A rental firm hires out driverless pallet stackers to warehouses and small factories, often for only a few weeks. Its customers want pallets moved between goods-in, machines and low racks when drivers are short. Every hire brings a new building, new people and rough handling. The stacker must therefore find its way by the walls and racks that are already there, take knocks, stop for people by itself, and be repairable on site with hand tools. Untrained staff must be able to stop it, and to steer it out of a corner by hand control.

It works indoors on dry concrete. It stacks on level floor and crosses short ramps. It takes pallets to EN 13698-1 from their 800 mm end, and 1,000 mm long steel bins with the same openings. Safety functions follow ISO 3691-4. The firm's chargers give 24 V. This is a mid-priced machine: cost matters, but a breakdown at a customer's costs more than a sturdier part.

| Need | Target or limit |
|---|---|
| Yearly volume | 300 |
| Rated load | 1,400 kg, centre 600 mm from its near face |
| Pallet openings | two, 227.5 mm wide, 145 mm apart, 100 mm high |
| Highest fork position | 1,600 mm |
| Lifting speed, laden | at least 100 mm/s |
| Travel speed | 1.5 m/s empty, 1.2 m/s laden |
| Ramp, laden | 5% |
| Length, width, height when travelling | at most 1,900, 1,100, 2,200 mm |
| Turning radius | at most 1,400 mm |
| Mass with battery, for the delivery van's tail lift | at most 680 kg |
| Work on one charge | 10 h |
| Push by hand on any outside part | 300 N without lasting bend |

---

**What the load asks**

The load weighs 13.7 kN. Its centre lies 600 mm behind the carriage face, and the forks must enter an opening 100 mm high. These facts fix the layout. Positions below are measured from the nose.

| Option | Why it loses |
|---|---|
| Counterweight, no legs | 1,400 kg × 0.6 m = 840 kg·m; a 680 kg truck would need its centre of gravity 1.24 m behind the front axle, but 1,900 mm less 1,130 mm of fork leaves 770 mm of body |
| Two fixed drive wheels, steered by speed difference | With their axle at 247 mm, the fork tips swing √(1,463² + 253²) = 1,485 mm |
| One-stage mast | Rails 1,600 + 405 + 44 = 2,049 mm high would block the navigation sensor's rear view while travelling |
| One central cylinder | The steered wheel's bay reaches back to 408 mm, where the cylinder would stand |
| Guide tape | It would have to be laid for every hire |

So the truck has legs under its forks, one steered drive wheel, a two-stage mast with a cylinder outside each rail, and a lidar on a post. The lowered mast is 1,415 mm high over its lifting eyes.

**Legs that fit under a pallet**

The bogies stand at 1,195 mm. The load's centre, at 578 + 600 = 1,178 mm, falls 17 mm inside them. Turning about their middle, the bumper's corner sweeps √(1,034.5² + 334²) + 160.5 = 1,248 mm.

With an estimated truck mass of 746 kg, each leg carries 7.6 kN at 725 mm from its root. It is a box of two 20 × 55 bars, a 5 mm top and a 20 mm sole. The pallet's share, 6.7 kN × 725 mm over 69 cm³, puts 71 MPa of tension on the lower root weld at every lift. Without the sole it would be 166 MPa, too much for a weld loaded that often.

The forks are bent channels, 180 × 70 × 8, that close over the legs. With stiffeners inside, their lower edges see about 130 MPa at the carriage face (6.9 kN × 600 mm). A 1,000 mm bin would leave 132 mm of fork sticking out behind it, so screwed-on stops, 70 mm deep, cut that to 62. They must come off for a 1,200 mm pallet, whose centre would otherwise lie behind the bogies.

**Lifting at half the stroke**

Leaf chains double the inner mast's 780 mm. The rods therefore push 2 × (1,400 + 130) + 108 = 3,168 kg, or 31.1 kN. Two 40 mm bores fed with 8.7 l/min rise at 58 mm/s, and the 2.2 kW pack gives 31.4 kN at that speed. Each chain carries 7.5 kN and breaks at 66.7.

A stroke of 755 mm would lift the empty forks to 1,600 mm. Under the rated load their tips sink by an estimated 37 mm: 8 from the rollers' play, 13 as rails and yoke bend, 6 in the forks, 6 in legs and tyres, 4 in head plate and chains. So stroke and rails are 25 mm longer, which gives the forks 50 mm in hand. Empty, the controller stops them at 1,600.

The carriage rollers stand 348 mm apart. The pallet alone loads each with 13.7 × 726 / 348 / 2 = 14.3 kN; with the carriage it is about 15. That bends an inner rail with 5.2 kN·m, or 71 MPa at its bored section.

The lowered head plate stops 25 mm above rails and barrels, to spare fingers.

**Driving and steering**

| Axis | Needs | Has |
|---|---|---|
| Traction, level, laden | 21 kN × 2% × 0.115 m = 48 N·m | 106 rated |
| Traction, 5% ramp | 21 kN × 7% × 0.115 m = 169 N·m | 300 peak; gearbox 435 |
| Holding on the ramp | 21 kN × 5% × 0.115 m = 121 N·m | brake 16 × 24 = 384 |
| Steering at standstill | 0.8 × 4.6 kN × 21 mm = 77 N·m | 1.27 × 215 × 0.85 = 232 |
| Steering pinion's bearing | 460 N·m / 0.123 m / cos 20° = 4.0 kN | 5 kN |

The motor stands on the steering axis and doesn't swivel, so its cables never twist. The drive wheel carries about 4.6 kN, against the gearbox's 11.

**Stopping for people**

Three safety scanners watch the front corners and the space between the legs. A switch edge, fork tip sensors and stop buttons back them up. Down a 5% ramp, 300 N·m slows 2,140 kg by 0.7 m/s². From 1.2 m/s the truck then needs 1.2 × 0.2 + 1.2² / 1.4 = 1.27 m, inside a 1.7 m field. The safety relay reads speed, lock, slope and mast position without the controller. It allows 1.5 m/s only within 5° of lock, and 0.3 m/s with the forks raised.

**Materials and processes for 300 a year**

Press tools don't pay at this volume. Flat blanks, bends and stock sections do.

| Pieces | Material | Process |
|---|---|---|
| Yoke, 60 mm | S355 | flame cut |
| Leg bars, mast head plate, roller cheeks | S355 | plasma cut; cheeks bored |
| Leg tops, forks, carriage plates, bulkhead | S355 | laser cut; forks bent |
| Rails | S355 mast section | sawn, drilled; inner rails bored |
| Skirt, side panels, post, head | S235 | laser cut, bent, welded |
| Front cover, deck, console | ABS, 3 mm | vacuum formed, routed; walls need draft |
| Load wheels | TPU on S235 cores | turned, moulded on |
| Pulleys, pins, steering pinion | 42CrMo4 | turned; pinion hobbed and hardened |
| Bogie bushes | phosphor bronze | turned |
| Electrical plates | aluminium 6061-T6 | laser cut, tapped |

Motors, gearbox, slewing ring, cylinders, power pack, battery, castors and sensors are bought.

**Cables that follow a moving mast**

The barrels stand on the chassis, so no hose moves. One 7 mm cable goes to the carriage over a sheave under the mast's head plate. A sprung slide takes in 25 mm when the chains go slack and pays out 40 mm as they wear. Where sensor leads cross the chassis plates, 18 mm holes let their plugs through.

**Assembly and repair on site**

Chassis, inner mast and carriage are welded first. Bogies and drive unit follow, then cylinders, the mast with its carriage, the power pack, electrics and battery. Post, skirt and head come next, and the front cover last. It comes off again with ten screws. With the skirt off and the steering at 90°, the drive wheel comes out forward. A worn bogie is exchanged by drawing one pin.

**Check against the brief**

| Target | Verdict |
|---|---|
| 300 a year | met: no process needs more |
| 1,400 kg at 600 mm | to be tested: legs, forks, chains and rails hold by calculation, but the welds' fatigue life must still be worked out |
| Pallet openings | met: 10 mm over the lowered forks, 15 mm at their outer sides |
| 1,600 mm | met empty; under the rated load, chains, forks and mast give, and the drop at the fork tips is to be tested: an estimated 37 of the 50 mm in hand |
| Lifting, 100 mm/s | met: 115 before friction; at 100 the pack gives 36.3 kN against 31.1, which leaves 17% for it |
| 1.5 and 1.2 m/s | met on a new tyre: 3,000 / 24 = 125 turns a minute × 0.723 m = 1.5 m/s, with nothing in hand for wear: a worn one misses 1.5 unless motor and inverter may run above 3,000 |
| 5% ramp | to be tested: a crest takes 948 / 4 × 5% = 12 of the 15 mm under the chassis, before legs and tyres give, which must be worked out: beyond 3 mm the chassis must stand higher; the lowered carriage hangs at 12 mm, and a ramp's foot takes 583 × 5% = 29 mm under a pallet's far end, besides 10 of play in its openings and at most 37 of sag, so the controller drives with the forks 80 mm up |
| Size | met: 1,710 × 989 × 1,998 mm of 1,900 × 1,100 × 2,200 |
| Turning radius | met: 1,248 mm of 1,400 |
| 680 kg | missed: about 746 |
| 10 h | to be tested: 24 V × 180 Ah allows 432 W on average; what a day's trips and lifts draw isn't worked out yet |
| 300 N push | to be tested on the covers, side panels, antenna, navigation lidar and the projectors' brackets; the post's shelf sees only 20 MPa |
| 24 V charging | met in voltage, with a 24 V battery; the buyer must say whether his chargers suit lithium cells and the 80 A socket |
| ISO 3691-4 | to be tested, after working out each safety function's performance level |
| Middle price | not costed |
| Way by walls and racks | to be tested on site: 360° lidar above the lowered mast |
| Knocks | not shown: what bumper and skirt take at 1.5 m/s needs a calculation |
| Untrained staff | to be tested with them: two stop buttons on the deck, and a pendant to steer at 0.3 m/s |
| Hand tools | to be tried: hexagon keys, spanners and circlip pliers, besides a jack and a battery trolley |

The extra 10% of mass sits in rails, head plate and leg roots, which I keep for fatigue life in rental use. So at least 66 kg must come out of the other plates and sheets of chassis, carriage, skirt and head, about 200 kg as drawn, with stresses, the 300 N push and the drive wheel's grip worked out anew; failing that, the buyer must say whether his tail lift takes 746 kg. The lift has only 1% of force in hand at rated speed, before the mast rollers' friction. On the ramp the drive wheel needs a grip of 1.47 / 4.6 = 0.32 to climb (more with the nose uphill, as the slope takes load off it) and 2.6 / 4.6 = 0.57 for the full stop, so a wet ramp is out. The bogies are only 390 mm apart: with a full load at full height, an estimated 0.8 m/s² sideways would tip the truck. That is why it creeps when raised, and stacks only on level floor. A tilt sensor beside the safety relay stops lifting above 400 mm, and driving with the forks above that, where the floor slopes more than 1°. That slope takes 0.17 of the 0.8 m/s²; a tilt test must confirm the limit. On ramps the sensor also holds the truck to 0.3 m/s, which stopping tests on dusty concrete must confirm.

**Still open**

This change isn't yet in the model that follows:

- holding up its release: mass

The tilt and stopping tests hold it up too.

design.py (build123d, millimetres) builds the pieces and their assembly, and ends with product, the parts list, where each made piece names the folder of its shop programs. Its other words: bodies: what moves as one, the first standing still; joins: how the copies of a body hold; joints: a tree, each at 0 in the pose drawn; stops: copies that meet at the end of a range; couples: gears, screws, belts and cables; rolls: how it runs on the floor; springs: their two ends; cables: drawn only; order: each copy with the way it comes from, and how far; show: about six seconds of the product at work; along: threaded on before the wire is fixed; carries: the load of its use; yearly: how many are made in a year; spec: the ratings, loads, sizes and flows of such a product; drives: what moves each axis; tools: tool points with their payload; unit: two parts of one bought reducer or screw. Part 1 of 5:

FILE: design.py
import functools
import math

from build123d import *


# ---- Datum: x from the bumper's nose toward the fork tips, y from the centre line, z from the floor ----
LENGTH, WIDTH, HEIGHT = 1710, 989, 1998
SIDES = (-1, 1)  # the charging side, the pendant side

# ---- Housing skin ----
NOSE_X, HALF, CORNER_R = 72, 405, 135  # front face, half width and corner radius of the housing
SKIN = 3  # wall of cover, skirt and side panels
CLAMP_T, BRACKET_T = 2, 5  # light and heavy brackets
BREAK = 0.25  # chamfer on the cut edges that a hand meets, where the piece is too large to tumble
SEAM, DECK_SEAM, BOND = 2, 1, 0.3  # between panels, under the deck, and for the adhesive in the cover's corners
DRAFT = 1  # of the cover's flanks
COVER_Z, SHOULDER_Z, BAND_Z = 240, 1140, 1174  # the cover's foot, and where its shoulder starts and ends
BAND_X, BAND_R = 100, 125  # the set-back band above the shoulder
COVER_EDGE = [(201, COVER_Z), (235, 1146), (335, 1168)]  # the cover's rear edge, seen from the side
REAR_X = COVER_EDGE[-1][0]
DISH = [(170, 440), (222, 560), (255, 1240)]  # half outline of the sunk front panel, which runs out in the shoulder
DISH_DEPTH, DISH_SLOPE, DISH_R = 8, 14, 45
DECK_Z, DECK_TILT = 1240, 12  # the cover's top edge at the band's front, and its rise toward the mast
DECK_LONG, DECK_RIM, DECK_HIGH = 240, 20, 62
DECK_FRONT, DECK_SIDE, DECK_BACK = 58, 100, 14  # widths of the deck's facets
SHELL = 3  # wall of deck and console
LANDING_Z, LANDING_HALF = 1316, 200  # the level seat in the deck under the console
STOP_AT = (170, 352)  # stop buttons, along and across the deck
BUTTON_HOLE = 22.5
CONSOLE_Z, CONSOLE_HALF = (1322, 1672), (192, 156)  # foot and top
CONSOLE_DEEP, CONSOLE_SIDE, CONSOLE_FACET, CONSOLE_R = 86, 58, 26, 42
CONSOLE_DRAFT, CONSOLE_LEAN = 5, 3
SCREEN_Z, SCREEN, BEZEL, SCREEN_HOLE, SCREEN_R, SCREEN_SCREWS = 1530, (176, 105), (216, 140), (182, 110), 6, (200, 124)
BUTTON_Z, BUTTON_PITCH, BUTTONS = 1385, 46, 5
BUTTON_DISH = (258, 62, 5)
LUG_Z, LUG_DEEP = (1378, 1612), 20  # screws in the console's flanks
PENDANT_PLUG_Z = 1425
POST_X, POST_HALF, POST_T = 248, 90, 3
POST_BACK = (316, 292)  # rear edge at foot and top
DECK_SCREWS = [(x, s * 160) for x in (205, 285) for s in SIDES]
POST_SCREWS = [(x, s * 112) for x in (242, 308) for s in SIDES]
POST_FOOT_T, POST_CAP_T = 10, 10
CONSOLE_SCREWS, CONSOLE_WAY_Z, CONSOLE_WAY_D, KEY_WAY = [(s * 55, z) for s in SIDES for z in (1345, 1630)], 1488, 36, (-66, 1420)
COVER_SCREW_X, COVER_SCREW_Z, STRAP = 258, (271, 647, 1122), (16, 2)  # strap width and thickness
HOOK_X, HOOK_DROP, HOOK_NOTCH, COVER_PIN = 246, 14, 0.7, (6, 12)  # where a strap hangs on its pin
STRAP_WRAP, STRAP_TIP = (22, 75), (14, 25)  # bonded from and to, round the corner; the lead-in's length and angle
BAND_SCREW_AT, BAND_SCREW_ANGLE = (312, 1259), 21  # the screws under the cover's top edge: in its flank, and round its corner
BAND_STAY = (15, 190)  # square, long
ANTENNA_AT, ANTENNA, ANTENNA_REACH, ANTENNA_STUD = (286, 1460), (12, 88), 28, (12, 8)  # on the post's left flank; diameter, length
PANEL_BACK, PANEL_R, PANEL_TOP = 437, 8, [(335, 1166), (350, 1150), (388, 1150), (404, 1125)]
PANEL_SCREW_Y, PANEL_SCREW_Z = 372, (190, 672, 1050)
HOOD_AT, HOOD = (285, 1058), (88, 86, 10, 1.5)  # vent hood: long, high, proud, thick
HOOD_GRILLE_R, HOOD_GRILLE_D = 12, 7  # a ring of six holes round a seventh
VENT, VENT_PITCH, LOW_VENT_AT = (64, 7), 13, (296, 485)  # slots; the low ones, on the pendant side, air the inverter
SOCKET_AT, SOCKET_HOLE, SOCKET_SCREWS = (300, 950), (50, 78), (54, 90)
PENDANT_AT, HOLSTER, HOLSTER_SCREWS = (350, 865), (50, 54, 30), 96  # holster: wide, deep, high

# ---- Skirt and bumper ----
SKIRT_Z, SKIRT_END = 40, 403
SKIRT_TOP = COVER_Z - 6  # room for the cover to slide out down the deck's slope
SKIRT_FRONT_SCREW_Y, SKIRT_SIDE_SCREW_X = 163, 369
SKIRT_FRONT_SCREW_Z, SKIRT_SIDE_SCREW_Z = (103, 178), (129, 212)
EDGE_DEEP, EDGE_Z, EDGE_HIGH = 24.5, 49, 34  # the switch edge
LEDGE_Z, LEDGE_T, LEDGE_R, BUMPER_END = 67, 5, 136, 390
BUMPER_BOLTS = [(NOSE_X, s * 140, 180) for s in SIDES] + [(300, s * HALF, s * 90) for s in SIDES]  # x, y, facing
BUMPER_BOLT_Z, BUMPER_BLOCK = 54, (30, 25, 20)
EDGE_SCREWS = [(EDGE_DEEP, y, 180) for y in (-290, 0, 290)] + [(x, s * (WIDTH / 2 - EDGE_DEEP), s * 90) for x in (190, 365) for s in SIDES]
EDGE_CABLE_Y, EDGE_CABLE_Z, HOSE_HOLE = 240, 53, 34
PLUG_HOLE = 18  # every lead's way passes its moulded M12 plug (IEC 61076-2-101, 15 across) and takes a split grommet
SCAN_ANGLE, SCAN_R, SCAN_Z, SCAN_SCREWS = 55, 147, 165, 74  # corner lidars, about the corner's centre
VISOR_Z, FIN_Z, VISOR_END = 202, 124, 246

# ---- Sensor head ----
HEAD_X, HEAD_HALF, HEAD_R, HEAD_Z, HEAD_T = (100, 332), 165, 27, 1818, 6
SPACER = 100  # hexagon pillars under the deck and in the head
LID_Z = HEAD_Z + HEAD_T + SPACER
WING_X, WING_HALF = (212, 320), 232
LID_SCREWS = [(x, s * 138) for x in (128, 310) for s in SIDES]
HEAD_SCREWS, HEAD_WAY = [(270, y) for y in (-72, -48, 48, 72)], (270, 22, 62)  # cable way: x, long, wide
LAMP_AT, LAMP_SCREWS = (268, 1874), 82
SIDE_LINE_AT, FRONT_LINE_Z, LINE_TILT = (160, 1888), 1725, 45  # line projectors
LINE_WIDE, LINE_REACH, LINE_SCREWS, LINE_WAY = 50, 46, 22, 24
CAMERA_X, CAMERA_WIDE, CAMERA_DROP, CAMERA_TILT, CAMERA_SCREWS, CAMERA_WAY = 124, 130, 43, 35, 80, (172, 46)
SOUNDER_X, SOUNDER_SCREWS = 204, 94
GRILLE_Z, GRILLE_R, GRILLE_SLOT, GRILLE_ARC = 1874, (20, 32), 5, 85
DOME_X, LEVEL_GAP, LEVEL_R, DOME_SCREWS, DOME_WAY_X = 192, 8, 44, (48, 36), 272  # navigation lidar
HEAD_BOX_AT, BOX_SCREWS = (190, -85), 100  # junction box

# ---- Chassis ----
FLOOR_GAP, YOKE_T, YOKE_X, YOKE_NOTCH = 15, 60, (335, 470), 408
YOKE_TOP = FLOOR_GAP + YOKE_T
FORK_Y = 195  # legs and forks from the centre line
LEG_WIDE, LEG_BAR, LEG_TOP_T, LEG_END, LEG_NOSE, NOSE_SLANT = 130, (20, 55), 5, 1540, 50, 30
LEG_RISE, LEG_RUN = 10, 150  # the underside rises to the nose, which then clears a ramp of 7%
LEG_SOLE = (20, 590)  # thick, long; closes the leg to a box: 71 MPa a rated pallet at the root's lower weld
BOGIE_X, BOGIE_BASE, WHEEL_D, WHEEL_WIDE, CORE_D = 1195, 130, 74, 70, 60
CORE_GROOVE, CORE_GROOVE_Z = (4, 1), (-20, 0, 20)  # wide, deep: they key the tread
ROCKER_T, ROCKER_IN, ROCKER_HIGH, PIVOT_D, BUSH_D, AXLE_END_D = 8, 36.5, 52, 20, 25, 17
BAY_Y, WALL_T, TIE_Z = 190, 10, (80, 200)  # the drive's bay
INSIDE = HALF - SKIN
CASTOR_AT, CASTOR_HIGH, CASTOR_SCREWS, CASTOR_TRAIL, CASTOR_D = (235, 295), 150, 80, 30, 100
SHELF_Z, SHELF_T = 337.5, 12
SHELF_TOP = SHELF_Z + SHELF_T
BULKHEAD_X, BULKHEAD_T, BULKHEAD_TOP = 334, 6, 1286
TRAY_Z, TRAY_T, TRAY_WAY, ARM_Y, ARM, TRAY_SCREW_X = 672, 6, (210, 360, 90, 34), 186, (20, 40, 200), (160, 300)
TRAY_FRONT, BATTERY_STOP, BATTERY_STOP_X, BATTERY_STOP_SCREWS = 100, (15, 300), 115, 120
CLIP_X, CLIP_REACH, CLIP_T = 280, 20, 1.5  # the hose under the tray's arms
HOSE_D, HOSE_BEND, HOSE_END, PORT_D, PORT_PITCH, PORT_LONG = 12, 45, 42, 13.16, 1.337, 10  # compact hose DN 6, 22.5 MPa, least bend 40, with G1/4 ends
TOP_Z, TOP_T, TOP_WAY = LANDING_Z - SHELL - SPACER, 10, (282, 44, 110)

# ---- Mast ----
FORK_LOW, FORK_HIGH, FORK_NOW = 90, 1600, 370  # fork tops lowered, raised and as drawn
FORK_SAG = 50  # in hand over FORK_HIGH: the rated load lowers the tips by an estimated 37
STROKE, RAISED = (FORK_HIGH + FORK_SAG - FORK_LOW) / 2, (FORK_NOW - FORK_LOW) / 2
RAIL_WIDE, RAIL_DEEP, RAIL_T = 120, 45, 15
ROLLER_D, ROLLER_WIDE, ROLLER_HIGH, THRUST_ROLLER = 88.9, 30, 33.8, (22, 14)  # 15 kN on 24 of tread: 720 MPa on the track
STUB_SPIGOT, STUB_COLLAR, STUB_SEAT, STUB_BORE = (45, RAIL_T), (55, 3), (45, 28), (31, 18)  # diameter, length
STUB_TIGHT, STUB_LEAD, STUB_BEVEL = 0.05, 0.5, (10, 8)  # the spigot is pressed through an H7 bore; its weld groove, wide and deep
ROLLER_SHIM, SIDE_PLAY = 1, 0.2  # the shims are chosen for each weldment
NEST = round(STUB_COLLAR[1] + ROLLER_SHIM + ROLLER_HIGH + SIDE_PLAY + RAIL_T)
OUTER_X, OUTER_Y = BULKHEAD_X + BULKHEAD_T + RAIL_WIDE / 2, 325
INNER_X, INNER_Y, INNER_Z, INNER_LONG = 405, OUTER_Y - NEST, 95, 1230  # lowered
CROWN_Z, FINGER_GAP = INNER_Z + INNER_LONG, 25  # ISO 13854, over rails and barrels
OUTER_TOP = CROWN_Z - FINGER_GAP
MAST_ROLLER_Z, CARRIAGE_ROLLER_Z = (128, 502), (147, 495)  # lowered
CROWN_T, CROWN_HALF, EAR_GAP = 40, 375, 10
CROWN_WEB, FOOT_TIE, TIE_TOE, TIE_LIP = (30, 50), (45, 15), 20, 3
FOOT_SCREW_D, FOOT_SCREWS = 8, [(INNER_X + s * 49, INNER_Y - 8) for s in SIDES]  # in both corners of a rail's end
EAR, EAR_Z, EAR_EYE, EAR_EYE_Z = (12, 40), (1195, 1415), 20, 1375
SPIGOT = (20, 25)  # under each barrel
RAM_Y, BARREL_D, BORE_D, ROD_D, PORT_Z, CLAMP_Z, CLAMP_SCREWS = 354, 50, 40, 32, 410, 1163, 76
CHAIN_Y, PULLEY_D, PULLEY_WIDE, PULLEY_DROP, PIN_D, LUG_T, LUG_GAP = 155, 98, 44, 64, 25, 10, 49
CHAIN_D, TREAD_D, TREAD_WIDE = 15, 80, 25  # leaf chain ISO 4347 LH1044 (BL544): pitch 15.875, plates 15.1 high, pins 5.96 x 22.8; the tread is five pitches
PULLEY_BEARING, PULLEY_SPACER = (52, 20.6), 2  # two 3205: 14.3 kN static each, against 7.5
PIN_HEAD, PIN_GROOVE, PIN_TIP, CIRCLIP = (32, 4), (23.9, 1.3), 2.4, (30, 1.2)  # for a circlip DIN 471 25 x 1.2
CHAIN_R = (TREAD_D + CHAIN_D) / 2
PULLEY_Z = CROWN_Z - PULLEY_DROP
BEAM, BEAM_Z, CARRIAGE_BEAM, CARRIAGE_BEAM_Z = (40, 40, 390), 1000, (45, 40), 270  # anchor beams
ANCHOR_D, ANCHOR_STUD, ANCHOR_HEAD, ANCHOR_EYE, ANCHOR_SET, ANCHOR_PIN_D = 30, 90, 39, 30, 24, 6
ANCHOR_SLOT, ANCHOR_SLOT_PITCH = (5.2, 18), 9.9  # for the inner link's two pairs of plates
MAST_CABLE_D, MAST_CABLE_Y, MAST_WAY, LOOP_Z = 7, -36, (70, 979), 790  # the cable to the carriage, its way through the bulkhead and the foot of its slack loop
SHEAVE_HUB, SHEAVE_GROOVE, KEEPER, KEEPER_GAP, KEEPER_ANGLE = 20, 8, (8, 30), 2, 40
CABLE_CLAMP, CABLE_CLAMP_AXIS, CABLE_CLAMP_SCREWS, CABLE_CLAMP_Z = (34, 20, 30), 13.5, 20, (910, 335, 945)  # on the bulkhead, the carriage and the tensioner
TAKE_IN, PAY_OUT = 25, 40  # the tensioner's travel: 24 of slack chain until lowering stops; 36 for 3% of chain wear and 2 of stretch
SLIDE_WIDE, SLIDE_DEEP, SLIDE_GAP, GUIDE_PITCH = 88, 32, 1, 60
GUIDE, GUIDE_THREAD, GUIDE_HEAD, GUIDE_BUSH, GUIDE_FLANGE = (10, 120), (8, 13), (16, 7), (12, 12), (16, 1)  # diameter, length
SPRING_WIRE, SPRING_D, SPRING_COILS, SPRING_FREE = 1.1, 14, 22, 135  # the two pull the cable with 33 N, and 17 to 58 over the travel
GAUGE_AT, GAUGE_HALF, GAUGE_SCREWS, GAUGE_WAY, WIRE_AT = (378, 85), 27, 84, (66, 400), (20, -20)  # draw-wire encoder
WIRE_ARM, WIRE_ARM_Z = (20, 12, 90), 478

# ---- Carriage and forks, lowered ----
CARRIAGE_X, CARRIAGE_DEEP, BACK_T, FRONT_T, RIM_T, RIM_R = 478, 100, 12, 6, 8, 12
CARRIAGE_EDGE = [(340, 12), (340, 375), (270, 547)]
CHEEK_T, RIB_T = 15, 10
FORK_LONG, FORK_WIDE, FORK_DEEP, FORK_T, FORK_R = 1220, 180, 70, 8, 18
TIP_LONG, TIP_WIDE, TIP_DEEP, TIP_T, TIP_EYE_Z = 180, 116, 36, 6, 68
FORK_X, TIP_X = LENGTH - FORK_LONG, LENGTH - TIP_LONG
FORK_WAY, FORK_SLOT = (518, 40), (26, 16)  # for the tip sensor's lead, near the heel where the fork bends least
STIFFENER, CONDUIT, CONDUIT_X, CONDUIT_Z = (10, 12, 390), (10, 2), (620, 1500), 58  # inside the forks' webs
BIN_STOP, BIN_STOP_SCREW_X, BIN_STOP_SCREW_Z = (70, 230), 600, (155, 265)  # deep, high
BIN_STOP_BAR, BIN_BAR_SCREWS = (40, 15), 110
REAR_SCAN_Z, SCAN_NOTCH = 45, (52, 140)  # the forks land on the legs 18 before the notch would reach the scanner
FORK_BOX_AT, SENSOR_WAY, SENSOR_WAY_Y, SENSOR_WAY_Z = (453, 45), (64, 26), 55, 170  # junction box under the carriage's beam, and its leads' way
LOAD_EYE = (-72, 112)  # looks at the deck and stringer boards of an EN 13698-1 pallet, 100 to 144 high

# ---- Steered drive wheel ----
DRIVE_X, DRIVE_D, DRIVE_WIDE = 247, 230, 85
PLATE, PLATE_T, PLATE_PITCH, PLATE_BORE = (310, 370), 15, (137.5, 165), 130
MODULE, RING_TEETH, PINION_TEETH, BACKLASH, STEER_ANGLE, STEER_RATIO = 2, 123, 20, 0.15, 120, 35
STEER_R = MODULE * (RING_TEETH + PINION_TEETH) / 2
RING_Z, RING_HIGH, RING_SCREW_R, CASE_SCREW_R, CASE_SCREW_ANGLES = 280, 22, 95, 110, (0, 30, 150, 180, 225, 315)
PINION_HUB, PINION_BORE, KEY, KEY_LONG, KEY_SEAT, SERVO_KEY = (30, 2), 20, 6, 20, 3.5, 5
PLATE_LEAD, PLATE_DOWEL = 1, (8, 24)
MOTOR_SCREWS, REDUCER_SCREWS, REDUCER_BORE, SERVO_SCREW_R, HUB_SCREW_R, BRAKE_SCREW_R = 130, 56, 50, 35, 36, 56
SERVO_Z, BRAKE_Z, BRAKE_HIGH = 432, 545, 46
SPUR_Y, SPUR_RATIO, BEVEL_RATIO = 72, 3.2, 7.5
ZERO_R, ZERO_ANGLE, ZERO_GAP = 114.5, -60, 4  # the switch sees 2 mm: a screw head 3.3 high on the ring, but not the ring
PHASE_STUDS, SERVO_PLUG_Z, ENCODER_SCREWS = [(-87, y) for y in (24, 0, -24)], (480, 510), 50

# ---- Safe speed ----
SPEED_STEPS = {0.3: 90, 0.6: 45, 1.2: 15, 1.5: 5}  # m/s at the drive wheel: the most steering lock that it is allowed with
RESPONSE, LEAST_RAMP = 0.2, 0.7  # s; m/s2 that the drive's 300 N m leave to 2,140 kg going down 5%
FIELD_FACTOR, FIELD_MARGIN = 1.1, 0.25  # for wear; m for the scanner's error and a foot
FIELDS = [math.ceil(10 * (FIELD_FACTOR * (v * RESPONSE + v ** 2 / 2 / LEAST_RAMP) + FIELD_MARGIN)) / 10 for v in SPEED_STEPS]  # m beyond the truck's outline
FORK_TRAVEL = 400  # with their tops above this, the forks count as raised
MAST_SWITCH_Y, MAST_SWITCH_Z, MAST_SWITCH_GAP = 250, INNER_Z + (FORK_TRAVEL - FORK_LOW) / 2, 2.5  # it sees 4 mm, and the inner rail has 0.6 of play each way
ANGLE_FLANGE, ANGLE_SCREWS, ANGLE_BODY, ANGLE_PLUG_Z, ANGLE_PINION_HIGH = (64, 6), 52, (58, 50), 400, 12  # the steering angle encoder, opposite the steering motor
ANGLE_DISC_Z = (350, 356)  # its code disc

# ---- Power and control ----
PUMP_AT, PUMP_BLOCK, PUMP_SCREWS, PUMP_SCREW_Z, TANK = (255, -288), 96, 50, 398, (110, 164, 172)
PUMP_FOOT_X, PUMP_FOOT_SCREWS = 178, 96  # a straight driver passes the start contactor on both sides
BATTERY, BATTERY_X, BATTERY_SCREWS = (205, 610, 290), 227.5, (90, 638)
CHARGE_PLUG_AT, CHARGE_PLUG, CHARGE_NOSE = (307, -319, 850), (46, 26, 50), (36, 18, 20)  # under its receptacle on the battery's side
BACKING_T = 8
PANEL_X = BULKHEAD_X - BACKING_T
CONTROL_PLATE, CONTROL_Z, CONTROL_SCREWS = (770, 204), 1092, (730, 170)
HEAT_PLATE, HEAT_AT, HEAT_SCREWS = (85, 315, 368, 600), (180, 484), (170, 208)
# name: centre (y, z), body (wide, high, deep), sockets (across, up, diameter)
DEVICES = {
    "Main contactor": ((-308, CONTROL_Z), (76, 100, 62), [(18, 16, 16), (18, -32, 16), (-18, 36, 16), (-18, -32, 16), (-18, 0, 8), (18, -8, 8)]),
    "Pump fuse": ((-245, CONTROL_Z), (40, 120, 40), [(0, -44, 16), (0, 46, 16)]),
    "Main fuse": ((-200, CONTROL_Z), (40, 120, 40), [(0, -44, 16), (0, 16, 16), (0, 52, 10), (0, 35, 8)]),
    "Precharge relay": ((-158, CONTROL_Z), (34, 90, 40), [(0, 35, 8), (0, -8, 8), (0, -26, 8)]),
    "Converter": ((-96, CONTROL_Z), (80, 130, 42), [(-24, 52, 10), (-24, -40, 10), (24, 40, 10), (0, 14, 10), (24, 26, 10)]),
    "Safety relay": ((35, CONTROL_Z), (100, 130, 70), [(u, v, 11) for v in (52, 26, 0, -26, -52) for u in (-36, -12, 12, 36)] + [(-24, 39, 11)]),
    "Controller": ((165, CONTROL_Z), (150, 140, 56), [(u, v, 11) for v in (56, 13, -39) for u in (-48, 0, 48)] + [(-64, 40, 7)]),
    "Tilt sensor": ((-36, CONTROL_Z + 30), (30, 60, 30), [(0, 9, 11)]),
    "Traction inverter": ((180, 532), (140, 100, 56), [(-50, 8, 14), (-50, 24, 14), (-50, 40, 14), (44, 38, 16), (44, 14, 16), (-18, 38, 9), (14, -8, 9), (-8, -34, 9), (56, -32, 11), (20, -20, 9), (-40, -34, 9)]),
    "Steering drive": ((180, 412), (124, 56, 36), [(20, 12, 10), (44, 12, 9), (-8, 12, 9), (56, -14, 11), (10, -14, 8), (-40, -12, 9), (-40, 14, 9)]),
    "Steering fuse": ((292, 450), (26, 60, 26), [(0, 18, 11), (0, -18, 11)]),
}
SAFETY_PORTS = ["left stop", "key", "pendant", "right stop", "supply", "steering angle", "board", "controller", "contactor", "mast", "edge", "drives",
                "precharge", "left scanner", "right scanner", "brake", "seat valve", "pump", "rear scanner", "mast switch", "tilt"]
CONTROLLER_PORTS = ["screen", "navigation", "camera", "supply", "safety", "board", "battery", "service", "drives", "antenna"]
BOARD, BOARD_Y, BOARD_T, BOARD_SCREWS, BOARD_GAP = (120, 100), 305, 1.6, (110, 90), 10
BOARD_SOCKET = 8.5  # a Micro-Fit socket's mouth above the board
BOARD_HOLES = [(u * BOARD_SCREWS[0] / 2, v * BOARD_SCREWS[1] / 2) for u in (-1, 0, 1) for v in SIDES]
BOARD_PLUGS = {"valve": (-45, -36), "head": (16, -36), "supply": (-42, 37), "stop": (-12, 37), "inputs": (24, 37)}  # in the board's coordinates


def sin(degrees):
    return math.sin(math.radians(degrees))


def cos(degrees):
    return math.cos(math.radians(degrees))


def tan(degrees):
    return math.tan(math.radians(degrees))


def clear(d):
    """Clearance hole for a metric screw, ISO 273 medium."""
    return {3: 3.4, 4: 4.5, 5: 5.5, 6: 6.6, 8: 9, 10: 11, 12: 13.5, 16: 17.5}[d]


def mirrored(half):
    """A whole outline from its half on the positive side of the first coordinate."""
    return [*half, *[(-p[0], *p[1:]) for p in reversed(half)]]


def grid(across, up, centre=(0, 0)):
    return [(centre[0] + a * across / 2, centre[1] + b * up / 2) for a in SIDES for b in SIDES]


def polar(radius, angles, centre=(0, 0)):
    return [(centre[0] + radius * cos(a), centre[1] + radius * sin(a)) for a in angles]


def rectangle(u0, u1, v0, v1, radius=0):
    return [(u0, v0, radius), (u1, v0, radius), (u1, v1, radius), (u0, v1, radius)]


def centred(wide, high, centre=(0, 0), radius=0):
    return rectangle(centre[0] - wide / 2, centre[0] + wide / 2, centre[1] - high / 2, centre[1] + high / 2, radius)


def swapped(corners):
    return [(c[1], c[0], *c[2:]) for c in corners]


def rounding(a, b, c, radius):
    """Start, middle and end of the arc that rounds the corner at b."""
    back, on = (a - b).normalized(), (c - b).normalized()
    half = back.get_angle(on) / 2
    return b + back * (radius / tan(half)), b + (back + on).normalized() * (radius / sin(half) - radius), b + on * (radius / tan(half))


def outline(corners):
    """A sketch through corners (u, v) or (u, v, radius)."""
    if sum(a[0] * b[1] - b[0] * a[1] for a, b in zip(corners, [*corners[1:], corners[0]])) < 0:
        corners = corners[::-1]
    points = [Vector(*c[:2]) for c in corners]
    turns = [rounding(points[k - 1], points[k], points[(k + 1) % len(points)], c[2]) if len(c) > 2 and c[2] else (points[k],) for k, c in enumerate(corners)]
    with BuildSketch() as sketch:
        with BuildLine():
            for turn, following in zip(turns, [*turns[1:], turns[0]]):
                if len(turn) == 3:
                    ThreePointArc(*turn)
                if (following[0] - turn[-1]).length > 1e-6:
                    Line(turn[-1], following[0])
        make_face()
    return sketch.sketch


def shifted(points, by):
    """An open line moved to its left."""
    ways = [(Vector(*b[:2]) - Vector(*a[:2])).normalized() for a, b in zip(points, points[1:])]
    lefts = [Vector(-w.Y, w.X) for w in ways]
    moves = [(a + b) / (1 + a.dot(b)) for a, b in zip([lefts[0], *lefts], [*lefts, lefts[-1]])]
    return [(p[0] + m.X * by, p[1] + m.Y * by) for p, m in zip(points, moves)]


def inset(corners, by):
    """A closed anticlockwise outline moved inward, its corner radii with it."""
    moved = shifted([corners[-1], *corners, corners[0]], by)[1:-1]
    return [(*p, c[2] - by) for p, c in zip(moved, corners)]


def eased(rows, reach):
    """Rows of a loft with each crease rounded off, that far to either side."""
    toward = lambda b, a: [q + (p - q) * reach / max(abs(a[0] - b[0]), abs(a[1] - b[1])) for p, q in zip(a, b)]
    out = [rows[0]]
    for a, b, c in zip(rows, rows[1:], rows[2:]):
        first, last = toward(b, a), toward(b, c)
        out += [first, [(p + 2 * q + r) / 4 for p, q, r in zip(first, b, last)], last]
    return [*out, rows[-1]]


def level(part, plane, height=0):
    """The edges that lie in a plane, or that far above it."""
    return [e for e in part.edges() if all(abs(plane.to_local_coords(e @ t).Z - height) < 0.01 for t in (0, 0.5, 1))]


def strip(line, thickness, radius):
    """The section of a bent sheet: the line is one face, the metal lies to its left, and the radius is the inner one, or a list of one for each bend."""
    other, near, far = shifted(line, thickness), [], []
    for a, b, c, o, r in zip(line, line[1:], line[2:], other[1:], radius if isinstance(radius, list) else [radius] * len(line)):
        leftward = (b[0] - a[0]) * (c[1] - b[1]) > (b[1] - a[1]) * (c[0] - b[0])
        near.append((*b, r + thickness * leftward))
        far.append((*o, r + thickness * (not leftward)))
    return outline([line[0], *near, line[-1], other[-1], *far[::-1], other[0]])


# ---- Features, used inside BuildPart ----
def slab(corners, low, high, plane=Plane.XY, mode=Mode.ADD):
    extrude(plane.offset(low) * outline(corners), high - low, dir=plane.z_dir, mode=mode)


def window(corners, plane=Plane.XY):
    slab(corners, -HEIGHT, HEIGHT, plane, Mode.SUBTRACT)


def boss(d, low, high, points=((0, 0),), plane=Plane.XY, mode=Mode.ADD):
    with Locations(*[plane.location * Pos(u, v, (low + high) / 2) for u, v in points]):
        Cylinder(d / 2, abs(high - low), mode=mode)


def holes(d, points=((0, 0),), plane=Plane.XY, low=-HEIGHT, high=HEIGHT):
    boss(d, low, high, points, plane, Mode.SUBTRACT)


def break_edges(part, size):
    """Chamfers every square edge; a size of 0 leaves the piece as it is cut."""
    normals = {}
    for face in part.faces():
        for edge in face.edges():
            normals.setdefault(edge, []).append(face.normal_at(edge @ 0.5))
    if size:
        chamfer([edge for edge, sides in normals.items() if sides[0].get_angle(sides[-1]) > 75], size)


def blind(d, depth, places):
    """A tapped hole below each place, with the tap drill's run-on and point."""
    core, past = TAP_DRILL[d] / 2, depth + 0.7 * d
    for place in places:
        plane = Plane(place)
        spun([(0, 0), (d / 2, 0), (d / 2, -depth), (core, -depth), (core, -past), (0, -past - core * tan(31))], plane, Mode.SUBTRACT)


def drilled(d, depth, place):
    """A plain blind hole below that place, with the drill's point."""
    spun([(0, 0), (d / 2, 0), (d / 2, -depth), (0, -depth - d / 2 * tan(31))], Plane(place), Mode.SUBTRACT)


def countersunk(d, place, through):
    """For an ISO 10642 screw whose head lies flush at that place."""
    head, shank = 1.12 * d, clear(d) / 2
    spun([(0, 0), (head, 0), (shank, shank - head), (shank, -through), (0, -through)], Plane(place), Mode.SUBTRACT)


def spun(profile, plane=Plane.XY, mode=Mode.ADD):
    """A body of revolution from corners (radius, height)."""
    revolve(plane.location * Plane.XZ.location * outline(profile), Axis(plane.origin, plane.z_dir), mode=mode)


def hexagon(flats):
    return polar(flats / 2 / cos(30), range(0, 360, 60))


def stepped(*steps, lead=0.8):
    """A shaft's profile from (diameter, length) steps, with a lead-in on every outer corner."""
    z, corners, sizes = 0, [(0, 0)], [0, *[d for d, _ in steps], 0]
    for before, (d, long), after in zip(sizes, steps, sizes[2:]):
        corners += [(d / 2 - lead, z), (d / 2, z + lead)] if d > before else [(d / 2, z)]
        z += long
        corners += [(d / 2, z - lead), (d / 2 - lead, z)] if d > after else [(d / 2, z)]
    return [*corners, (0, z)]


def teeth(count, backlash):
    """An involute spur gear's outline, 20 degrees, with a tooth on +X."""
    pitch = MODULE * count / 2
    base, root, tip = pitch * cos(20), pitch - 1.25 * MODULE, pitch + MODULE
    involute = lambda r: math.degrees(math.sqrt(max((r / base) ** 2 - 1, 0)) - math.acos(min(base / r, 1)))
    half = lambda r: 90 / count - math.degrees(backlash / 2 / pitch) + involute(pitch) - involute(r)
    radii = [max(base, root) + (tip - max(base, root)) * k / 4 for k in range(5)]
    flanks = [[(r * cos(half(r)), way * r * sin(half(r))) for r in radii] for way in SIDES]
    feet = [((root - 1) * cos(half(root)), way * (root - 1) * sin(half(root))) for way in SIDES]
    with BuildSketch() as tooth:
        with BuildLine():
            for flank in flanks:
                Spline(*flank) if root < base else ThreePointArc(*flank[::2])
            Line(flanks[0][-1], flanks[1][-1])
            Polyline(flanks[0][0], *feet, flanks[1][0])
        make_face()
    with BuildSketch() as gear:
        Circle(root)
        with PolarLocations(0, count):
            add(tooth.sketch)
    return gear.sketch


# ---- Places ----
TAP_DRILL = {5: 4.2, 6: 5, 8: 6.8, 10: 8.5}
UP, DOWN, FORE, AFT = (0, 0, 1), (0, 0, -1), (-1, 0, 0), (1, 0, 0)


def out(side):
    return (0, side, 0)


def seat(point, normal):
    """A place whose Z is the normal; on an upright face its Y points up."""
    normal = Vector(normal)
    return Plane(point, x_dir=Vector(UP).cross(normal) if abs(normal.Z) < 0.9 else (1, 0, 0), z_dir=normal).location


def across(x):
    """For a plate drawn in (y, z), from x toward the forks."""
    return Plane.YZ.offset(x).location


def along(side, y, thickness):
    """For a plate drawn in (x, z), from y outward on that side."""
    return Plane.XZ.offset(y if side < 0 else -y - thickness).location


def on(place, points, height=0):
    return [place * Pos(u, v, height) for u, v in points]


def pair(distance, upright=False):
    return [(0, s * distance / 2) if upright else (s * distance / 2, 0) for s in SIDES]


FLIP = Rot(180, 0, 0)


# ======== Vacuum-formed covers ========
DECK = Plane((BAND_X, 0, DECK_Z), x_dir=(cos(DECK_TILT), 0, sin(DECK_TILT)), z_dir=(-sin(DECK_TILT), 0, cos(DECK_TILT)))
LANDING = Plane(DECK.location.inverse() * Location((0, 0, LANDING_Z)))  # in the deck's own coordinates
CONSOLE_X = POST_X - POST_T
CONSOLE = Plane((CONSOLE_X, 0, 0), x_dir=(0, -1, 0), z_dir=(-1, 0, 0))
FACIA = Plane((0, sum(CONSOLE_Z) / 2, CONSOLE_DEEP), x_dir=(1, 0, 0), z_dir=(0, sin(CONSOLE_LEAN), cos(CONSOLE_LEAN)))  # in the console's
CONSOLE_TAPER = math.degrees(math.atan2(CONSOLE_HALF[0] - CONSOLE_HALF[1], CONSOLE_Z[1] - CONSOLE_Z[0]))


def cover_plan(front, radius, wall):
    """The housing seen from above, running on behind the cover's rear edge."""
    half = lambda x: HALF + BOND + (x - NOSE_X - CORNER_R) * tan(DRAFT) - wall / cos(DRAFT)
    back = REAR_X + 20 + wall
    return outline([(front + wall, -half(front + wall), radius - wall), (back, -half(back)), (back, half(back)), (front + wall, half(front + wall), radius - wall)])


@functools.cache
def cover_body(wall=0):
    """The solid under the cover's outer face, or under its inner one."""
    drop = wall * math.tan(math.atan2(BAND_X - NOSE_X, BAND_Z - SHOULDER_Z) / 2)
    rows = [(COVER_Z - 20 - wall, NOSE_X, CORNER_R), (SHOULDER_Z - drop, NOSE_X, CORNER_R), (BAND_Z - drop, BAND_X, BAND_R), (DECK_Z + 70 + wall, BAND_X, BAND_R)]
    dish = [(*p, DISH_R) for p in mirrored(DISH)]
    spread = wall * math.tan(math.atan2(DISH_DEPTH, DISH_SLOPE) / 2)
    with BuildPart() as front:
        slab(rectangle(-WIDTH / 2, WIDTH / 2, 0, HEIGHT), NOSE_X + wall, 2 * REAR_X, Plane.YZ)
        loft([Plane.YZ.offset(NOSE_X + wall + k * DISH_DEPTH) * outline(inset(dish, k * DISH_SLOPE - spread)) for k in (-1, 1)], ruled=True, mode=Mode.SUBTRACT)
        fillet(level(front.part, Plane.YZ, NOSE_X + wall + DISH_DEPTH), 10 + wall)
        fillet(front.faces().sort_by(Axis.X)[0].inner_wires()[0].edges(), 14 - wall)
    with BuildPart() as body:
        loft([Plane.XY.offset(z) * cover_plan(x, r, wall) for z, x, r in eased(rows, 6)], ruled=True)
        add(front.part, mode=Mode.INTERSECT)
    return body.part


def cover_side():
    """The cover seen from the side."""
    top = lambda x: DECK_Z + (x - BAND_X) * tan(DECK_TILT)
    return [(0, COVER_Z), COVER_EDGE[0], (*COVER_EDGE[1], 8), COVER_EDGE[2], (REAR_X, top(REAR_X) - DECK_SEAM), (0, top(0) - DECK_SEAM)]


def band_seats():
    """The screws in the band: in each flank, then in each corner."""
    half = lambda x: HALF + BOND + (x - NOSE_X - CORNER_R) * tan(DRAFT)
    (x, z), centre = BAND_SCREW_AT, (BAND_X + BAND_R, half(BAND_X + BAND_R) - BAND_R / cos(DRAFT))
    (u, v), = polar(BAND_R, [180 - BAND_SCREW_ANGLE], centre)
    flanks = [seat((x, s * half(x), z), (-sin(DRAFT), s * cos(DRAFT), 0)) for s in SIDES]
    return flanks + [seat((u, s * v, TOP_Z + BAND_STAY[0] / 2), (-cos(BAND_SCREW_ANGLE), s * sin(BAND_SCREW_ANGLE), 0)) for s in SIDES]


BAND_SEATS, UNDER_BAND = band_seats(), Pos(0, 0, -SKIN - BOND)


def make_front_cover():
    with BuildPart() as cover:
        add(cover_body())
        add(cover_body(SKIN), mode=Mode.SUBTRACT)
        extrude(Plane.XZ * outline(cover_side()), WIDTH / 2, both=True, mode=Mode.INTERSECT)
        pierce(clear(5), BAND_SEATS)
    return cover.part


def deck_plan(front, side, back, radius, wall):
    half = lambda x: HALF + (x + BAND_X - NOSE_X - CORNER_R) * tan(DRAFT) - side
    rear = DECK_LONG - back
    return outline([(front, -half(front), radius - wall), (rear, -half(rear), 14 - wall), (rear, half(rear), 14 - wall), (front, half(front), radius - wall)])


@functools.cache
def deck_body(wall=0):
    """The solid under the deck's outer or inner face, drawn on past its rim."""
    drafts, facets = (tan(DECK_TILT + 2), tan(3), tan(3)), (DECK_FRONT, DECK_SIDE, DECK_BACK)
    slopes = [(f - DECK_RIM * d) / (DECK_HIGH - DECK_RIM) for f, d in zip(facets, drafts)]
    rim = lambda z: [z * d + wall * math.hypot(1, d) for d in drafts]
    facet = lambda z: [DECK_RIM * d + (z - DECK_RIM) * s + wall * math.hypot(1, s) for d, s in zip(drafts, slopes)]
    foot, knee, top = -10 - wall, DECK_RIM - 0.65 * wall, DECK_HIGH - wall
    rows = eased([(foot, *rim(foot), BAND_R), (knee, *rim(knee), BAND_R), (top, *facet(top), 55)], 5 - wall / 2)
    half = LANDING_HALF + wall * tan(22.5)
    with BuildPart() as body:
        loft([Plane.XY.offset(z) * deck_plan(*row, wall) for z, *row in rows], ruled=True)
        slab(mirrored([(half, -wall, 12 + wall), (half + 60, 60 - wall)]), 0, 2 * REAR_X, Plane(LANDING.location * Plane.YZ.location), Mode.SUBTRACT)
    return body.part


def stop_button_seat(side):
    """On the deck's side facet, in the deck's coordinates."""
    edge = DECK_RIM * tan(3)
    slope = (DECK_HIGH - DECK_RIM) / (DECK_SIDE - edge)
    half = HALF + (STOP_AT[0] + BAND_X - NOSE_X - CORNER_R) * tan(DRAFT)
    normal = Vector(-slope * tan(DRAFT), side * slope, 1)
    return Plane((STOP_AT[0], side * STOP_AT[1], DECK_RIM + (half - edge - STOP_AT[1]) * slope), x_dir=Vector(0, 1, 0).cross(normal), z_dir=normal)


def post_window():
    return rectangle(POST_X - 2, POST_BACK[0] - 1, -POST_HALF - 2, POST_HALF + 2, 3)


def make_deck():
    with BuildPart() as deck:
        add(deck_body())
        add(deck_body(SHELL), mode=Mode.SUBTRACT)
        split(bisect_by=Plane.XY)
        extrude(LANDING * outline(post_window()), 2 * SHELL, both=True, mode=Mode.SUBTRACT)
        with Locations(*[LANDING.location * Pos(x, y) for x, y in DECK_SCREWS]):
            Cylinder(clear(6) / 2, 4 * SHELL, mode=Mode.SUBTRACT)
        with Locations(*[stop_button_seat(s) for s in SIDES]):
            Cylinder(BUTTON_HOLE / 2, 4 * SHELL, mode=Mode.SUBTRACT)
    return deck.part


def console_plan(by):
    (foot, top), (wide, narrow) = CONSOLE_Z, CONSOLE_HALF
    return inset([(-wide, foot, CONSOLE_R), (wide, foot, CONSOLE_R), (narrow, top, CONSOLE_R), (-narrow, top, CONSOLE_R)], by)


@functools.cache
def console_body(wall=0):
    """The solid under the console's outer or inner face, drawn on past its rim."""
    flank = lambda z: Plane.XY.offset(z) * outline(console_plan(z * tan(CONSOLE_DRAFT) + wall / cos(CONSOLE_DRAFT)))
    face = [(u, v - FACIA.origin.Y, r) for u, v, r in console_plan(CONSOLE_FACET + 0.55 * wall)]
    dish = centred(*BUTTON_DISH[:2], (0, BUTTON_Z - FACIA.origin.Y), 22)
    dishes = [FACIA.offset(z - wall) * outline(inset(dish, -z - wall * tan(22.5))) for z in (-BUTTON_DISH[2], 2)]
    with BuildPart() as body:
        loft([flank(-10 - wall), flank(CONSOLE_SIDE - 0.35 * wall), FACIA.offset(-wall) * outline(face)], ruled=True)
        loft(dishes, ruled=True, mode=Mode.SUBTRACT)
        fillet(level(body.part, FACIA, -wall - BUTTON_DISH[2]), 4 + wall)
        fillet(max(body.faces().filter_by(FACIA), key=lambda f: f.area).inner_wires()[0].edges(), 8 - wall)
    return body.part


def facia(u, z, depth=0):
    """A place on the console's face, in the console's coordinates."""
    return FACIA.location * Pos(u, z - FACIA.origin.Y, depth)


def flank_seat(side, z):
    """A place on the console's flank, in its coordinates: Z outward, X toward the face."""
    along = Vector(-side * sin(CONSOLE_TAPER), cos(CONSOLE_TAPER), 0)
    out = Vector(side * cos(CONSOLE_TAPER), sin(CONSOLE_TAPER), 0)
    forward = Vector(0, 0, cos(CONSOLE_DRAFT)) - out * sin(CONSOLE_DRAFT)
    rim = Vector(side * CONSOLE_HALF[0], CONSOLE_Z[0], 0) + along * (z - CONSOLE_Z[0])
    return Plane(rim + forward * LUG_DEEP, x_dir=forward, z_dir=out * cos(CONSOLE_DRAFT) + Vector(0, 0, sin(CONSOLE_DRAFT))).location


BUTTON_SEATS = [facia((k - (BUTTONS - 1) / 2) * BUTTON_PITCH, BUTTON_Z, -BUTTON_DISH[2]) for k in range(BUTTONS)]
SCREEN_SEATS = [facia(u, z) for u, z in grid(*SCREEN_SCREWS, (0, SCREEN_Z))]
LUG_SEATS = [flank_seat(s, z) for s in SIDES for z in LUG_Z]
PLUG_SEAT = flank_seat(-1, PENDANT_PLUG_Z) * Pos(12, 0)


def make_console():
    with BuildPart() as console:
        add(console_body())
        add(console_body(SHELL), mode=Mode.SUBTRACT)
        split(bisect_by=Plane.XY.offset(BOND))
        with BuildSketch(facia(0, SCREEN_Z)):
            RectangleRounded(*SCREEN_HOLE, SCREEN_R)
        extrude(amount=2 * SHELL, both=True, mode=Mode.SUBTRACT)
        for seats, d in ((BUTTON_SEATS, BUTTON_HOLE), (SCREEN_SEATS, clear(4)), (LUG_SEATS, clear(5)), ([PLUG_SEAT], clear(16))):
            with Locations(*seats):
                Cylinder(d / 2, 4 * SHELL, mode=Mode.SUBTRACT)
    return console.part


# ======== Chassis: one weldment ========
CORNER = (NOSE_X + CORNER_R, HALF - CORNER_R)  # centre of the housing's corner
RAIL_FRONT, RAIL_BACK = OUTER_X - RAIL_WIDE / 2, OUTER_X + RAIL_WIDE / 2
BAY_OUT, WALL_IN, TIE_BACK = BAY_Y + WALL_T, INSIDE - WALL_T, NOSE_X + SKIN + WALL_T
BAY_BACK = YOKE_NOTCH - BRACKET_T
LEG_LONG = LEG_END - YOKE_X[1]
PLATE_SCREWS = [(a * PLATE_PITCH[0], b * PLATE_PITCH[1]) for a in (-1, 0, 1) for b in (-1, 0, 1) if a or b]
STEER_AT, ANGLE_AT = polar(STEER_R, [STEER_ANGLE, -STEER_ANGLE])
PLATE_DOWELS = [(s * PLATE_PITCH[0], s * PLATE_PITCH[1] / 2) for s in SIDES]
PUMP_FRONT = PUMP_AT[0] - PUMP_BLOCK / 2
PUMP_FEET = [(PUMP_FOOT_X, PUMP_AT[1] + u) for u, _ in pair(PUMP_FOOT_SCREWS)]
SCAN_RISERS = [(CORNER[0] - 100 * cos(SCAN_ANGLE), s * (CORNER[1] + 100 * sin(SCAN_ANGLE))) for s in SIDES]
EDGE_RISER, REAR_RISER, MAST_RISER, REAR_WAY = (118, EDGE_CABLE_Y), (205, 232), (174, MAST_SWITCH_Y), (310, 250)
RISERS = [*SCAN_RISERS, EDGE_RISER, REAR_RISER, MAST_RISER]
REAR_SCAN_SEAT = seat((YOKE_X[1], 0, REAR_SCAN_Z), AFT)


def make_yoke(broken=BREAK):
    """Carries rails, cylinders and legs."""
    front, back = YOKE_X
    with BuildPart() as yoke:
        slab(swapped(mirrored([(BAY_Y, YOKE_NOTCH, 4), (BAY_Y, front), (WALL_IN, front), (WALL_IN, PANEL_BACK), (RAM_Y, back)])), 0, YOKE_T)
        break_edges(yoke.part, broken)
        for s in SIDES:  # the cylinders' spigots and their screws
            foot = Plane((OUTER_X, s * RAM_Y))
            drilled(SPIGOT[0] + 0.5, SPIGOT[1] + 1, foot.location * Pos(0, 0, YOKE_T))
            countersunk(10, foot.location * FLIP, YOKE_T)
        holes(PLUG_HOLE, [(0, REAR_SCAN_Z - FLOOR_GAP)], Plane.YZ)  # lidar lead
        blind(5, 10, on(Pos(0, 0, -FLOOR_GAP) * REAR_SCAN_SEAT, pair(SCAN_SCREWS)))
    return yoke.part


def make_leg_bar(broken=BREAK):
    long, half = LEG_LONG - LEG_NOSE, LEG_BAR[1] / 2
    with BuildPart() as bar:
        slab([(0, -half), (long - LEG_RUN, -half), (long, LEG_RISE - half), (long, half), (0, half)], -LEG_BAR[0] / 2, LEG_BAR[0] / 2, Plane.XZ)
        break_edges(bar.part, broken)
        holes(PIVOT_D, [(BOGIE_X - YOKE_X[1], WHEEL_D / 2 - FLOOR_GAP - half)], Plane.XZ)
    return bar.part


def make_leg_sole():
    with BuildPart() as sole:
        slab(centred(LEG_WIDE - 2 * LEG_BAR[0], LEG_SOLE[0]), 0, LEG_SOLE[1], Plane.YZ)
    return sole.part


def leg_nose_plan(start):
    return [(start, -LEG_WIDE / 2), (start + LEG_NOSE, -LEG_WIDE / 2 + LEG_NOSE * tan(NOSE_SLANT)), (start + LEG_NOSE, LEG_WIDE / 2 - LEG_NOSE * tan(NOSE_SLANT)), (start, LEG_WIDE / 2)]


def make_leg_nose():
    with BuildPart() as nose:
        slab(leg_nose_plan(-LEG_NOSE / 2), (LEG_RISE - LEG_BAR[1]) / 2, (LEG_BAR[1] - LEG_RISE) / 2)
    return nose.part


def make_leg_top(broken=BREAK):
    with BuildPart() as top:
        slab([(0, -LEG_WIDE / 2), *leg_nose_plan(LEG_LONG - LEG_NOSE), (0, LEG_WIDE / 2)], 0, LEG_TOP_T)
        window(centred(BOGIE_BASE + WHEEL_D + 10, WHEEL_WIDE + 4, (BOGIE_X - YOKE_X[1], 0), 3))
        break_edges(top.part, broken)
    return top.part


def make_bay_wall(broken=BREAK):
    with BuildPart() as wall:
        slab(rectangle(TIE_BACK, BAY_BACK, YOKE_TOP, SHELF_Z), 0, WALL_T)
        break_edges(wall.part, broken)
        holes(PLUG_HOLE, [REAR_WAY])
    return wall.part


def make_front_tie():
    """Ties the skirt to a bay wall. With the skirt off and the steering at 90 degrees, the drive wheel comes out between the two."""
    half = BAY_OUT - SKIRT_FRONT_SCREW_Y
    with BuildPart() as tie:
        slab(rectangle(-half, half, *TIE_Z, 3), 0, WALL_T)
        holes(8, [(0, z) for z in SKIRT_FRONT_SCREW_Z])
    return tie.part


def make_rear_tie(broken=BREAK):
    """Closes the drive's bay toward the carriage."""
    with BuildPart() as tie:
        slab(rectangle(-BAY_OUT, BAY_OUT, YOKE_TOP, SHELF_TOP, 3), 0, BRACKET_T)
        break_edges(tie.part, broken)
    return tie.part

def make_side_plate(broken=BREAK):
    front, back, low, high = 215, 410, COVER_SCREW_Z[0] - 34, COVER_SCREW_Z[0] + 24
    with BuildPart() as plate:
        slab([(front, 72), (YOKE_X[0], 72, 5), (YOKE_X[0], SKIRT_Z), (back, SKIRT_Z), (back, SHELF_Z), (front, SHELF_Z), (front, high), (BULKHEAD_X, high, 5), (BULKHEAD_X, low, 5), (front, low)], 0, WALL_T)
        break_edges(plate.part, broken)
        holes(8, [(SKIRT_SIDE_SCREW_X, z) for z in SKIRT_SIDE_SCREW_Z])
    return plate.part


def make_castor_plate():
    with BuildPart() as plate:
        slab(rectangle(-65, 65, BAY_OUT - CASTOR_AT[1], WALL_IN - CASTOR_AT[1]), 0, SHELF_T)
        holes(10, grid(CASTOR_SCREWS, CASTOR_SCREWS))
    return plate.part


def make_drive_shelf():
    opening = swapped(mirrored([(112, 112, 15), (112, -24, 6), (171, -24, 10), (171, -115, 10)]))
    with BuildPart() as shelf:
        slab(swapped(mirrored([(INSIDE - 3, TIE_BACK, 118), (INSIDE - 3, RAIL_FRONT), (BAY_OUT, RAIL_FRONT, 4), (BAY_OUT, BAY_BACK)])), 0, SHELF_T)
        window([(DRIVE_X + c[0], *c[1:]) for c in opening])
        window(centred(TANK[0] + 6, TANK[1] + 6, (PUMP_AT[0] + 12, PUMP_AT[1]), 15))
        holes(clear(12), [(DRIVE_X + x, y) for x, y in PLATE_SCREWS])
        holes(PLATE_DOWEL[0] + 0.1, [(DRIVE_X + x, y) for x, y in PLATE_DOWELS])
        holes(10, PUMP_FEET)
        holes(5, [(GAUGE_AT[0], GAUGE_AT[1] + u) for u, _ in pair(GAUGE_SCREWS)])
        holes(PLUG_HOLE, RISERS)
    return shelf.part


CONTROL_FIXINGS, HEAT_FIXINGS = grid(*CONTROL_SCREWS, (0, CONTROL_Z)), grid(*HEAT_SCREWS, HEAT_AT)


def make_bulkhead(broken=BREAK):
    with BuildPart() as wall:
        slab(rectangle(-INSIDE, INSIDE, SHELF_TOP, BULKHEAD_TOP, 2), 0, BULKHEAD_T)
        if broken:  # on the mast's side; the front edges lie under the covers, and the lugs are welded to them
            chamfer(level(wall.part, Plane.XY, BULKHEAD_T), broken)
        holes(HOSE_HOLE, [(s * RAM_Y, PORT_Z) for s in SIDES])
        holes(6, CONTROL_FIXINGS + HEAT_FIXINGS)
        holes(PLUG_HOLE, [GAUGE_WAY, MAST_WAY])
        holes(5, [(MAST_WAY[0] + u, CABLE_CLAMP_Z[0]) for u, _ in pair(CABLE_CLAMP_SCREWS)])
    return wall.part


def make_tray_arm():
    with BuildPart() as arm:
        slab(centred(*ARM[:2]), -ARM[2], 0, Plane.YZ)
        blind(6, 14, [Pos(x - BULKHEAD_X, 0, ARM[1] / 2) for x in TRAY_SCREW_X])
        blind(6, 12, [Pos(CLIP_X - BULKHEAD_X, 0, -ARM[1] / 2) * FLIP])
    return arm.part


def make_top_shelf():
    """Carries the post, and reaches across to both rails."""
    with BuildPart() as shelf:
        slab(swapped(mirrored([(185, 185, 15), (OUTER_Y, BULKHEAD_X - 30, 15), (OUTER_Y, BULKHEAD_X)])), 0, TOP_T)
        window(centred(*TOP_WAY[1:], (TOP_WAY[0], 0), 12))
        holes(10, POST_SCREWS)
        holes(6, DECK_SCREWS)
    return shelf.part


COVER_PIN_AT = (HOOK_X - COVER_SCREW_X, HOOK_NOTCH - HOOK_DROP - COVER_PIN[0] / 2)  # from the screw


def make_cover_lug():
    """The side panel lies on its outer face and the cover's strap on its inner one."""
    back = BULKHEAD_X - COVER_SCREW_X
    with BuildPart() as lug:
        slab([(-22, -26, 8), (back, -26), (back, 14), (-22, 14, 8)], 0, BULKHEAD_T)
        holes(clear(6) + 1.4)
        holes(COVER_PIN[0], [COVER_PIN_AT])
    return lug.part


def make_panel_tab():
    reach = PANEL_SCREW_Y - OUTER_Y
    with BuildPart() as tab:
        slab([(-reach, -15), (13, -15, 8), (13, 15, 8), (-reach, 15)], -BULKHEAD_T / 2, BULKHEAD_T / 2)
        holes(6)
    return tab.part


def make_switch_lug():
    """Stands on the right bay wall, and holds the mast switch before the inner rail's front flange."""
    reach = MAST_SWITCH_Y - BAY_OUT
    with BuildPart() as lug:
        slab([(-reach, -18), (18, -18, 8), (18, 18, 8), (-reach, 18)], 0, BULKHEAD_T)
        holes(12)
    return lug.part


def make_band_lug():
    """Takes the screw in the cover's upper rear corner."""
    reach = BULKHEAD_X - BAND_SCREW_AT[0] - (SKIN + BOND + BULKHEAD_T) * sin(DRAFT)  # its inner corner butts on the bulkhead
    with BuildPart() as lug:
        slab([(-10, -12, 8), (reach, -12), (reach, 12), (-10, 12, 8)], -BULKHEAD_T, 0)
        holes(5)
    return lug.part


def make_band_stay():
    """Lies on the top shelf, and takes the screw in the cover's upper front corner."""
    side, long = BAND_STAY
    with BuildPart() as stay:
        slab(centred(side, side), -long, 0)
        blind(5, 12, [Pos()])
    return stay.part


# ======== Mast ========
def rail_section():
    half = RAIL_WIDE / 2
    return mirrored([(half, 0), (half, RAIL_DEEP), (half - RAIL_T, RAIL_DEEP), (half - RAIL_T, RAIL_T)])


def make_outer_rail():
    with BuildPart() as rail:
        slab(rail_section(), 0, OUTER_TOP - YOKE_TOP)
        holes(6, [(u, CLAMP_Z - YOKE_TOP) for u, _ in pair(CLAMP_SCREWS)], Plane.XZ)
    return rail.part


def make_ear():
    """Backs the outer rail's top. The two eyes stand over the truck's centre of gravity, and it is lifted by them."""
    long, slant = EAR_Z[1] - EAR_Z[0], EAR[0] * tan(45)
    with BuildPart() as ear:
        slab([(-EAR[0] / 2, 0), (EAR[0] / 2, slant), (EAR[0] / 2, long - slant), (-EAR[0] / 2, long)], -EAR[1] / 2, EAR[1] / 2, Plane.XZ)
        holes(EAR_EYE, [(0, EAR_EYE_Z - EAR_Z[0])], Plane.YZ)
    return ear.part


def make_anchor_beam():
    """The cable's tensioner hangs under it."""
    middle = RAIL_FRONT + BEAM[0] / 2
    with BuildPart() as beam:
        slab(centred(BEAM[0], BEAM[2]), -BEAM[1] / 2, BEAM[1] / 2)
        holes(clear(16), [(INNER_X - CHAIN_R - middle, s * CHAIN_Y) for s in SIDES])
        holes(PLUG_HOLE, [(CABLE_X[0] - middle, MAST_CABLE_Y)])
        blind(GUIDE_THREAD[0], GUIDE_THREAD[1] + 3, [Pos(x - middle, y, -BEAM[1] / 2) * FLIP for x, y in GUIDES])
    return beam.part


def stub_bores(places):
    """Through the plate below each place, with a lead-in that also clears the spigot's root."""
    r, long = STUB_SPIGOT[0] / 2, STUB_SPIGOT[1]
    for place in places:
        spun([(0, 0), (r + STUB_LEAD, 0), (r, -STUB_LEAD), (r, -long), (0, -long)], Plane(place), Mode.SUBTRACT)


def rail_stub_seats(side):
    return [seat((side * (INNER_X - OUTER_X), 0, z - INNER_Z), out(-1)) for z in MAST_ROLLER_Z]


def inner_rail(side):
    with BuildPart() as rail:
        slab(rail_section(), 0, INNER_LONG)
        stub_bores(rail_stub_seats(side))
        blind(FOOT_SCREW_D, 18, [Pos(side * (INNER_X - x), INNER_Y - y) * FLIP for x, y in FOOT_SCREWS])
    return rail.part


def make_left_inner_rail():
    return inner_rail(-1)


def make_right_inner_rail():
    return inner_rail(1)


def make_crown(broken=BREAK):
    """The inner mast's head plate, on the two rods."""
    half = RAIL_WIDE / 2
    with BuildPart() as crown:
        front = [(INNER_Y, -half), (CROWN_HALF, -half + 10, 8)]
        back = [(CROWN_HALF, 28, 8), (INNER_Y, RAIL_BACK - EAR_GAP - INNER_X, 4), (INNER_Y, half)]
        slab(swapped(mirrored(front + back)), 0, CROWN_T)
        break_edges(crown.part, broken)
        for s in SIDES:
            countersunk(10, Pos(OUTER_X - INNER_X, s * RAM_Y, CROWN_T), CROWN_T)
    return crown.part


WEB_HALF = CHAIN_Y - LUG_GAP / 2 - LUG_T
SLIDE_X = RAIL_FRONT + SLIDE_GAP
CABLE_X = (SLIDE_X + BRACKET_T + CABLE_CLAMP_AXIS, CARRIAGE_X - CABLE_CLAMP_AXIS)  # the mast cable's two falls
SHEAVE_X, SHEAVE_R = sum(CABLE_X) / 2, (CABLE_X[1] - CABLE_X[0]) / 2
SHEAVE_RIM = SHEAVE_R - MAST_CABLE_D / 2 + SHEAVE_GROOVE
SHEAVE_Z = CROWN_Z - CROWN_WEB[1] - KEEPER_GAP - SHEAVE_RIM
KEEPERS = polar(SHEAVE_RIM + KEEPER_GAP + KEEPER[0] / 2, (KEEPER_ANGLE, 180 - KEEPER_ANGLE))
GUIDES = [(CABLE_X[0], MAST_CABLE_Y + u) for u, _ in pair(GUIDE_PITCH)]
SPRING_LONG = GUIDE[1] - GUIDE_BUSH[1] - TAKE_IN
SPRING_Z = BEAM_Z - SPRING_LONG
SLIDE_Z = SPRING_Z - GUIDE_FLANGE[1] - BRACKET_T


def make_crown_web():
    """Stiffens the crown between the pulleys."""
    with BuildPart() as web:
        slab(centred(*CROWN_WEB), -WEB_HALF, WEB_HALF, Plane.XZ)
    return web.part


def make_sheave_lug():
    """Its two pins and the crown's web stand so close over the sheave's rim that a slack cable can't leave the groove."""
    top, (reach, high) = SHEAVE_RIM + KEEPER_GAP, KEEPERS[0]
    with BuildPart() as lug:
        slab(mirrored([(10, -15, 8), (reach + 11, high - 8, 8), (reach + 11, high + 11, 8), (22, top)]), 0, LUG_T)
        holes(clear(8))
        holes(KEEPER[0], KEEPERS)
    return lug.part


def make_tensioner_slide():
    """Clamped to the mast cable, it floats on two pins between their heads and the anchor beam."""
    fall = CABLE_X[0] - SLIDE_X
    with BuildPart() as slide:
        extrude(Plane.XZ * strip([(0, BEAM_Z - PAY_OUT - SLIDE_Z), (0, 0), (SLIDE_DEEP, 0)], BRACKET_T, BRACKET_T), SLIDE_WIDE / 2, both=True)
        window(rectangle(fall - MAST_CABLE_D, 2 * SLIDE_DEEP, -MAST_CABLE_D, MAST_CABLE_D, 5))
        holes(GUIDE_BUSH[0], [(fall, u) for u, _ in pair(GUIDE_PITCH)])
        holes(5, [(u, CABLE_CLAMP_Z[2] - SLIDE_Z) for u, _ in pair(CABLE_CLAMP_SCREWS)], Plane.YZ)
    return slide.part
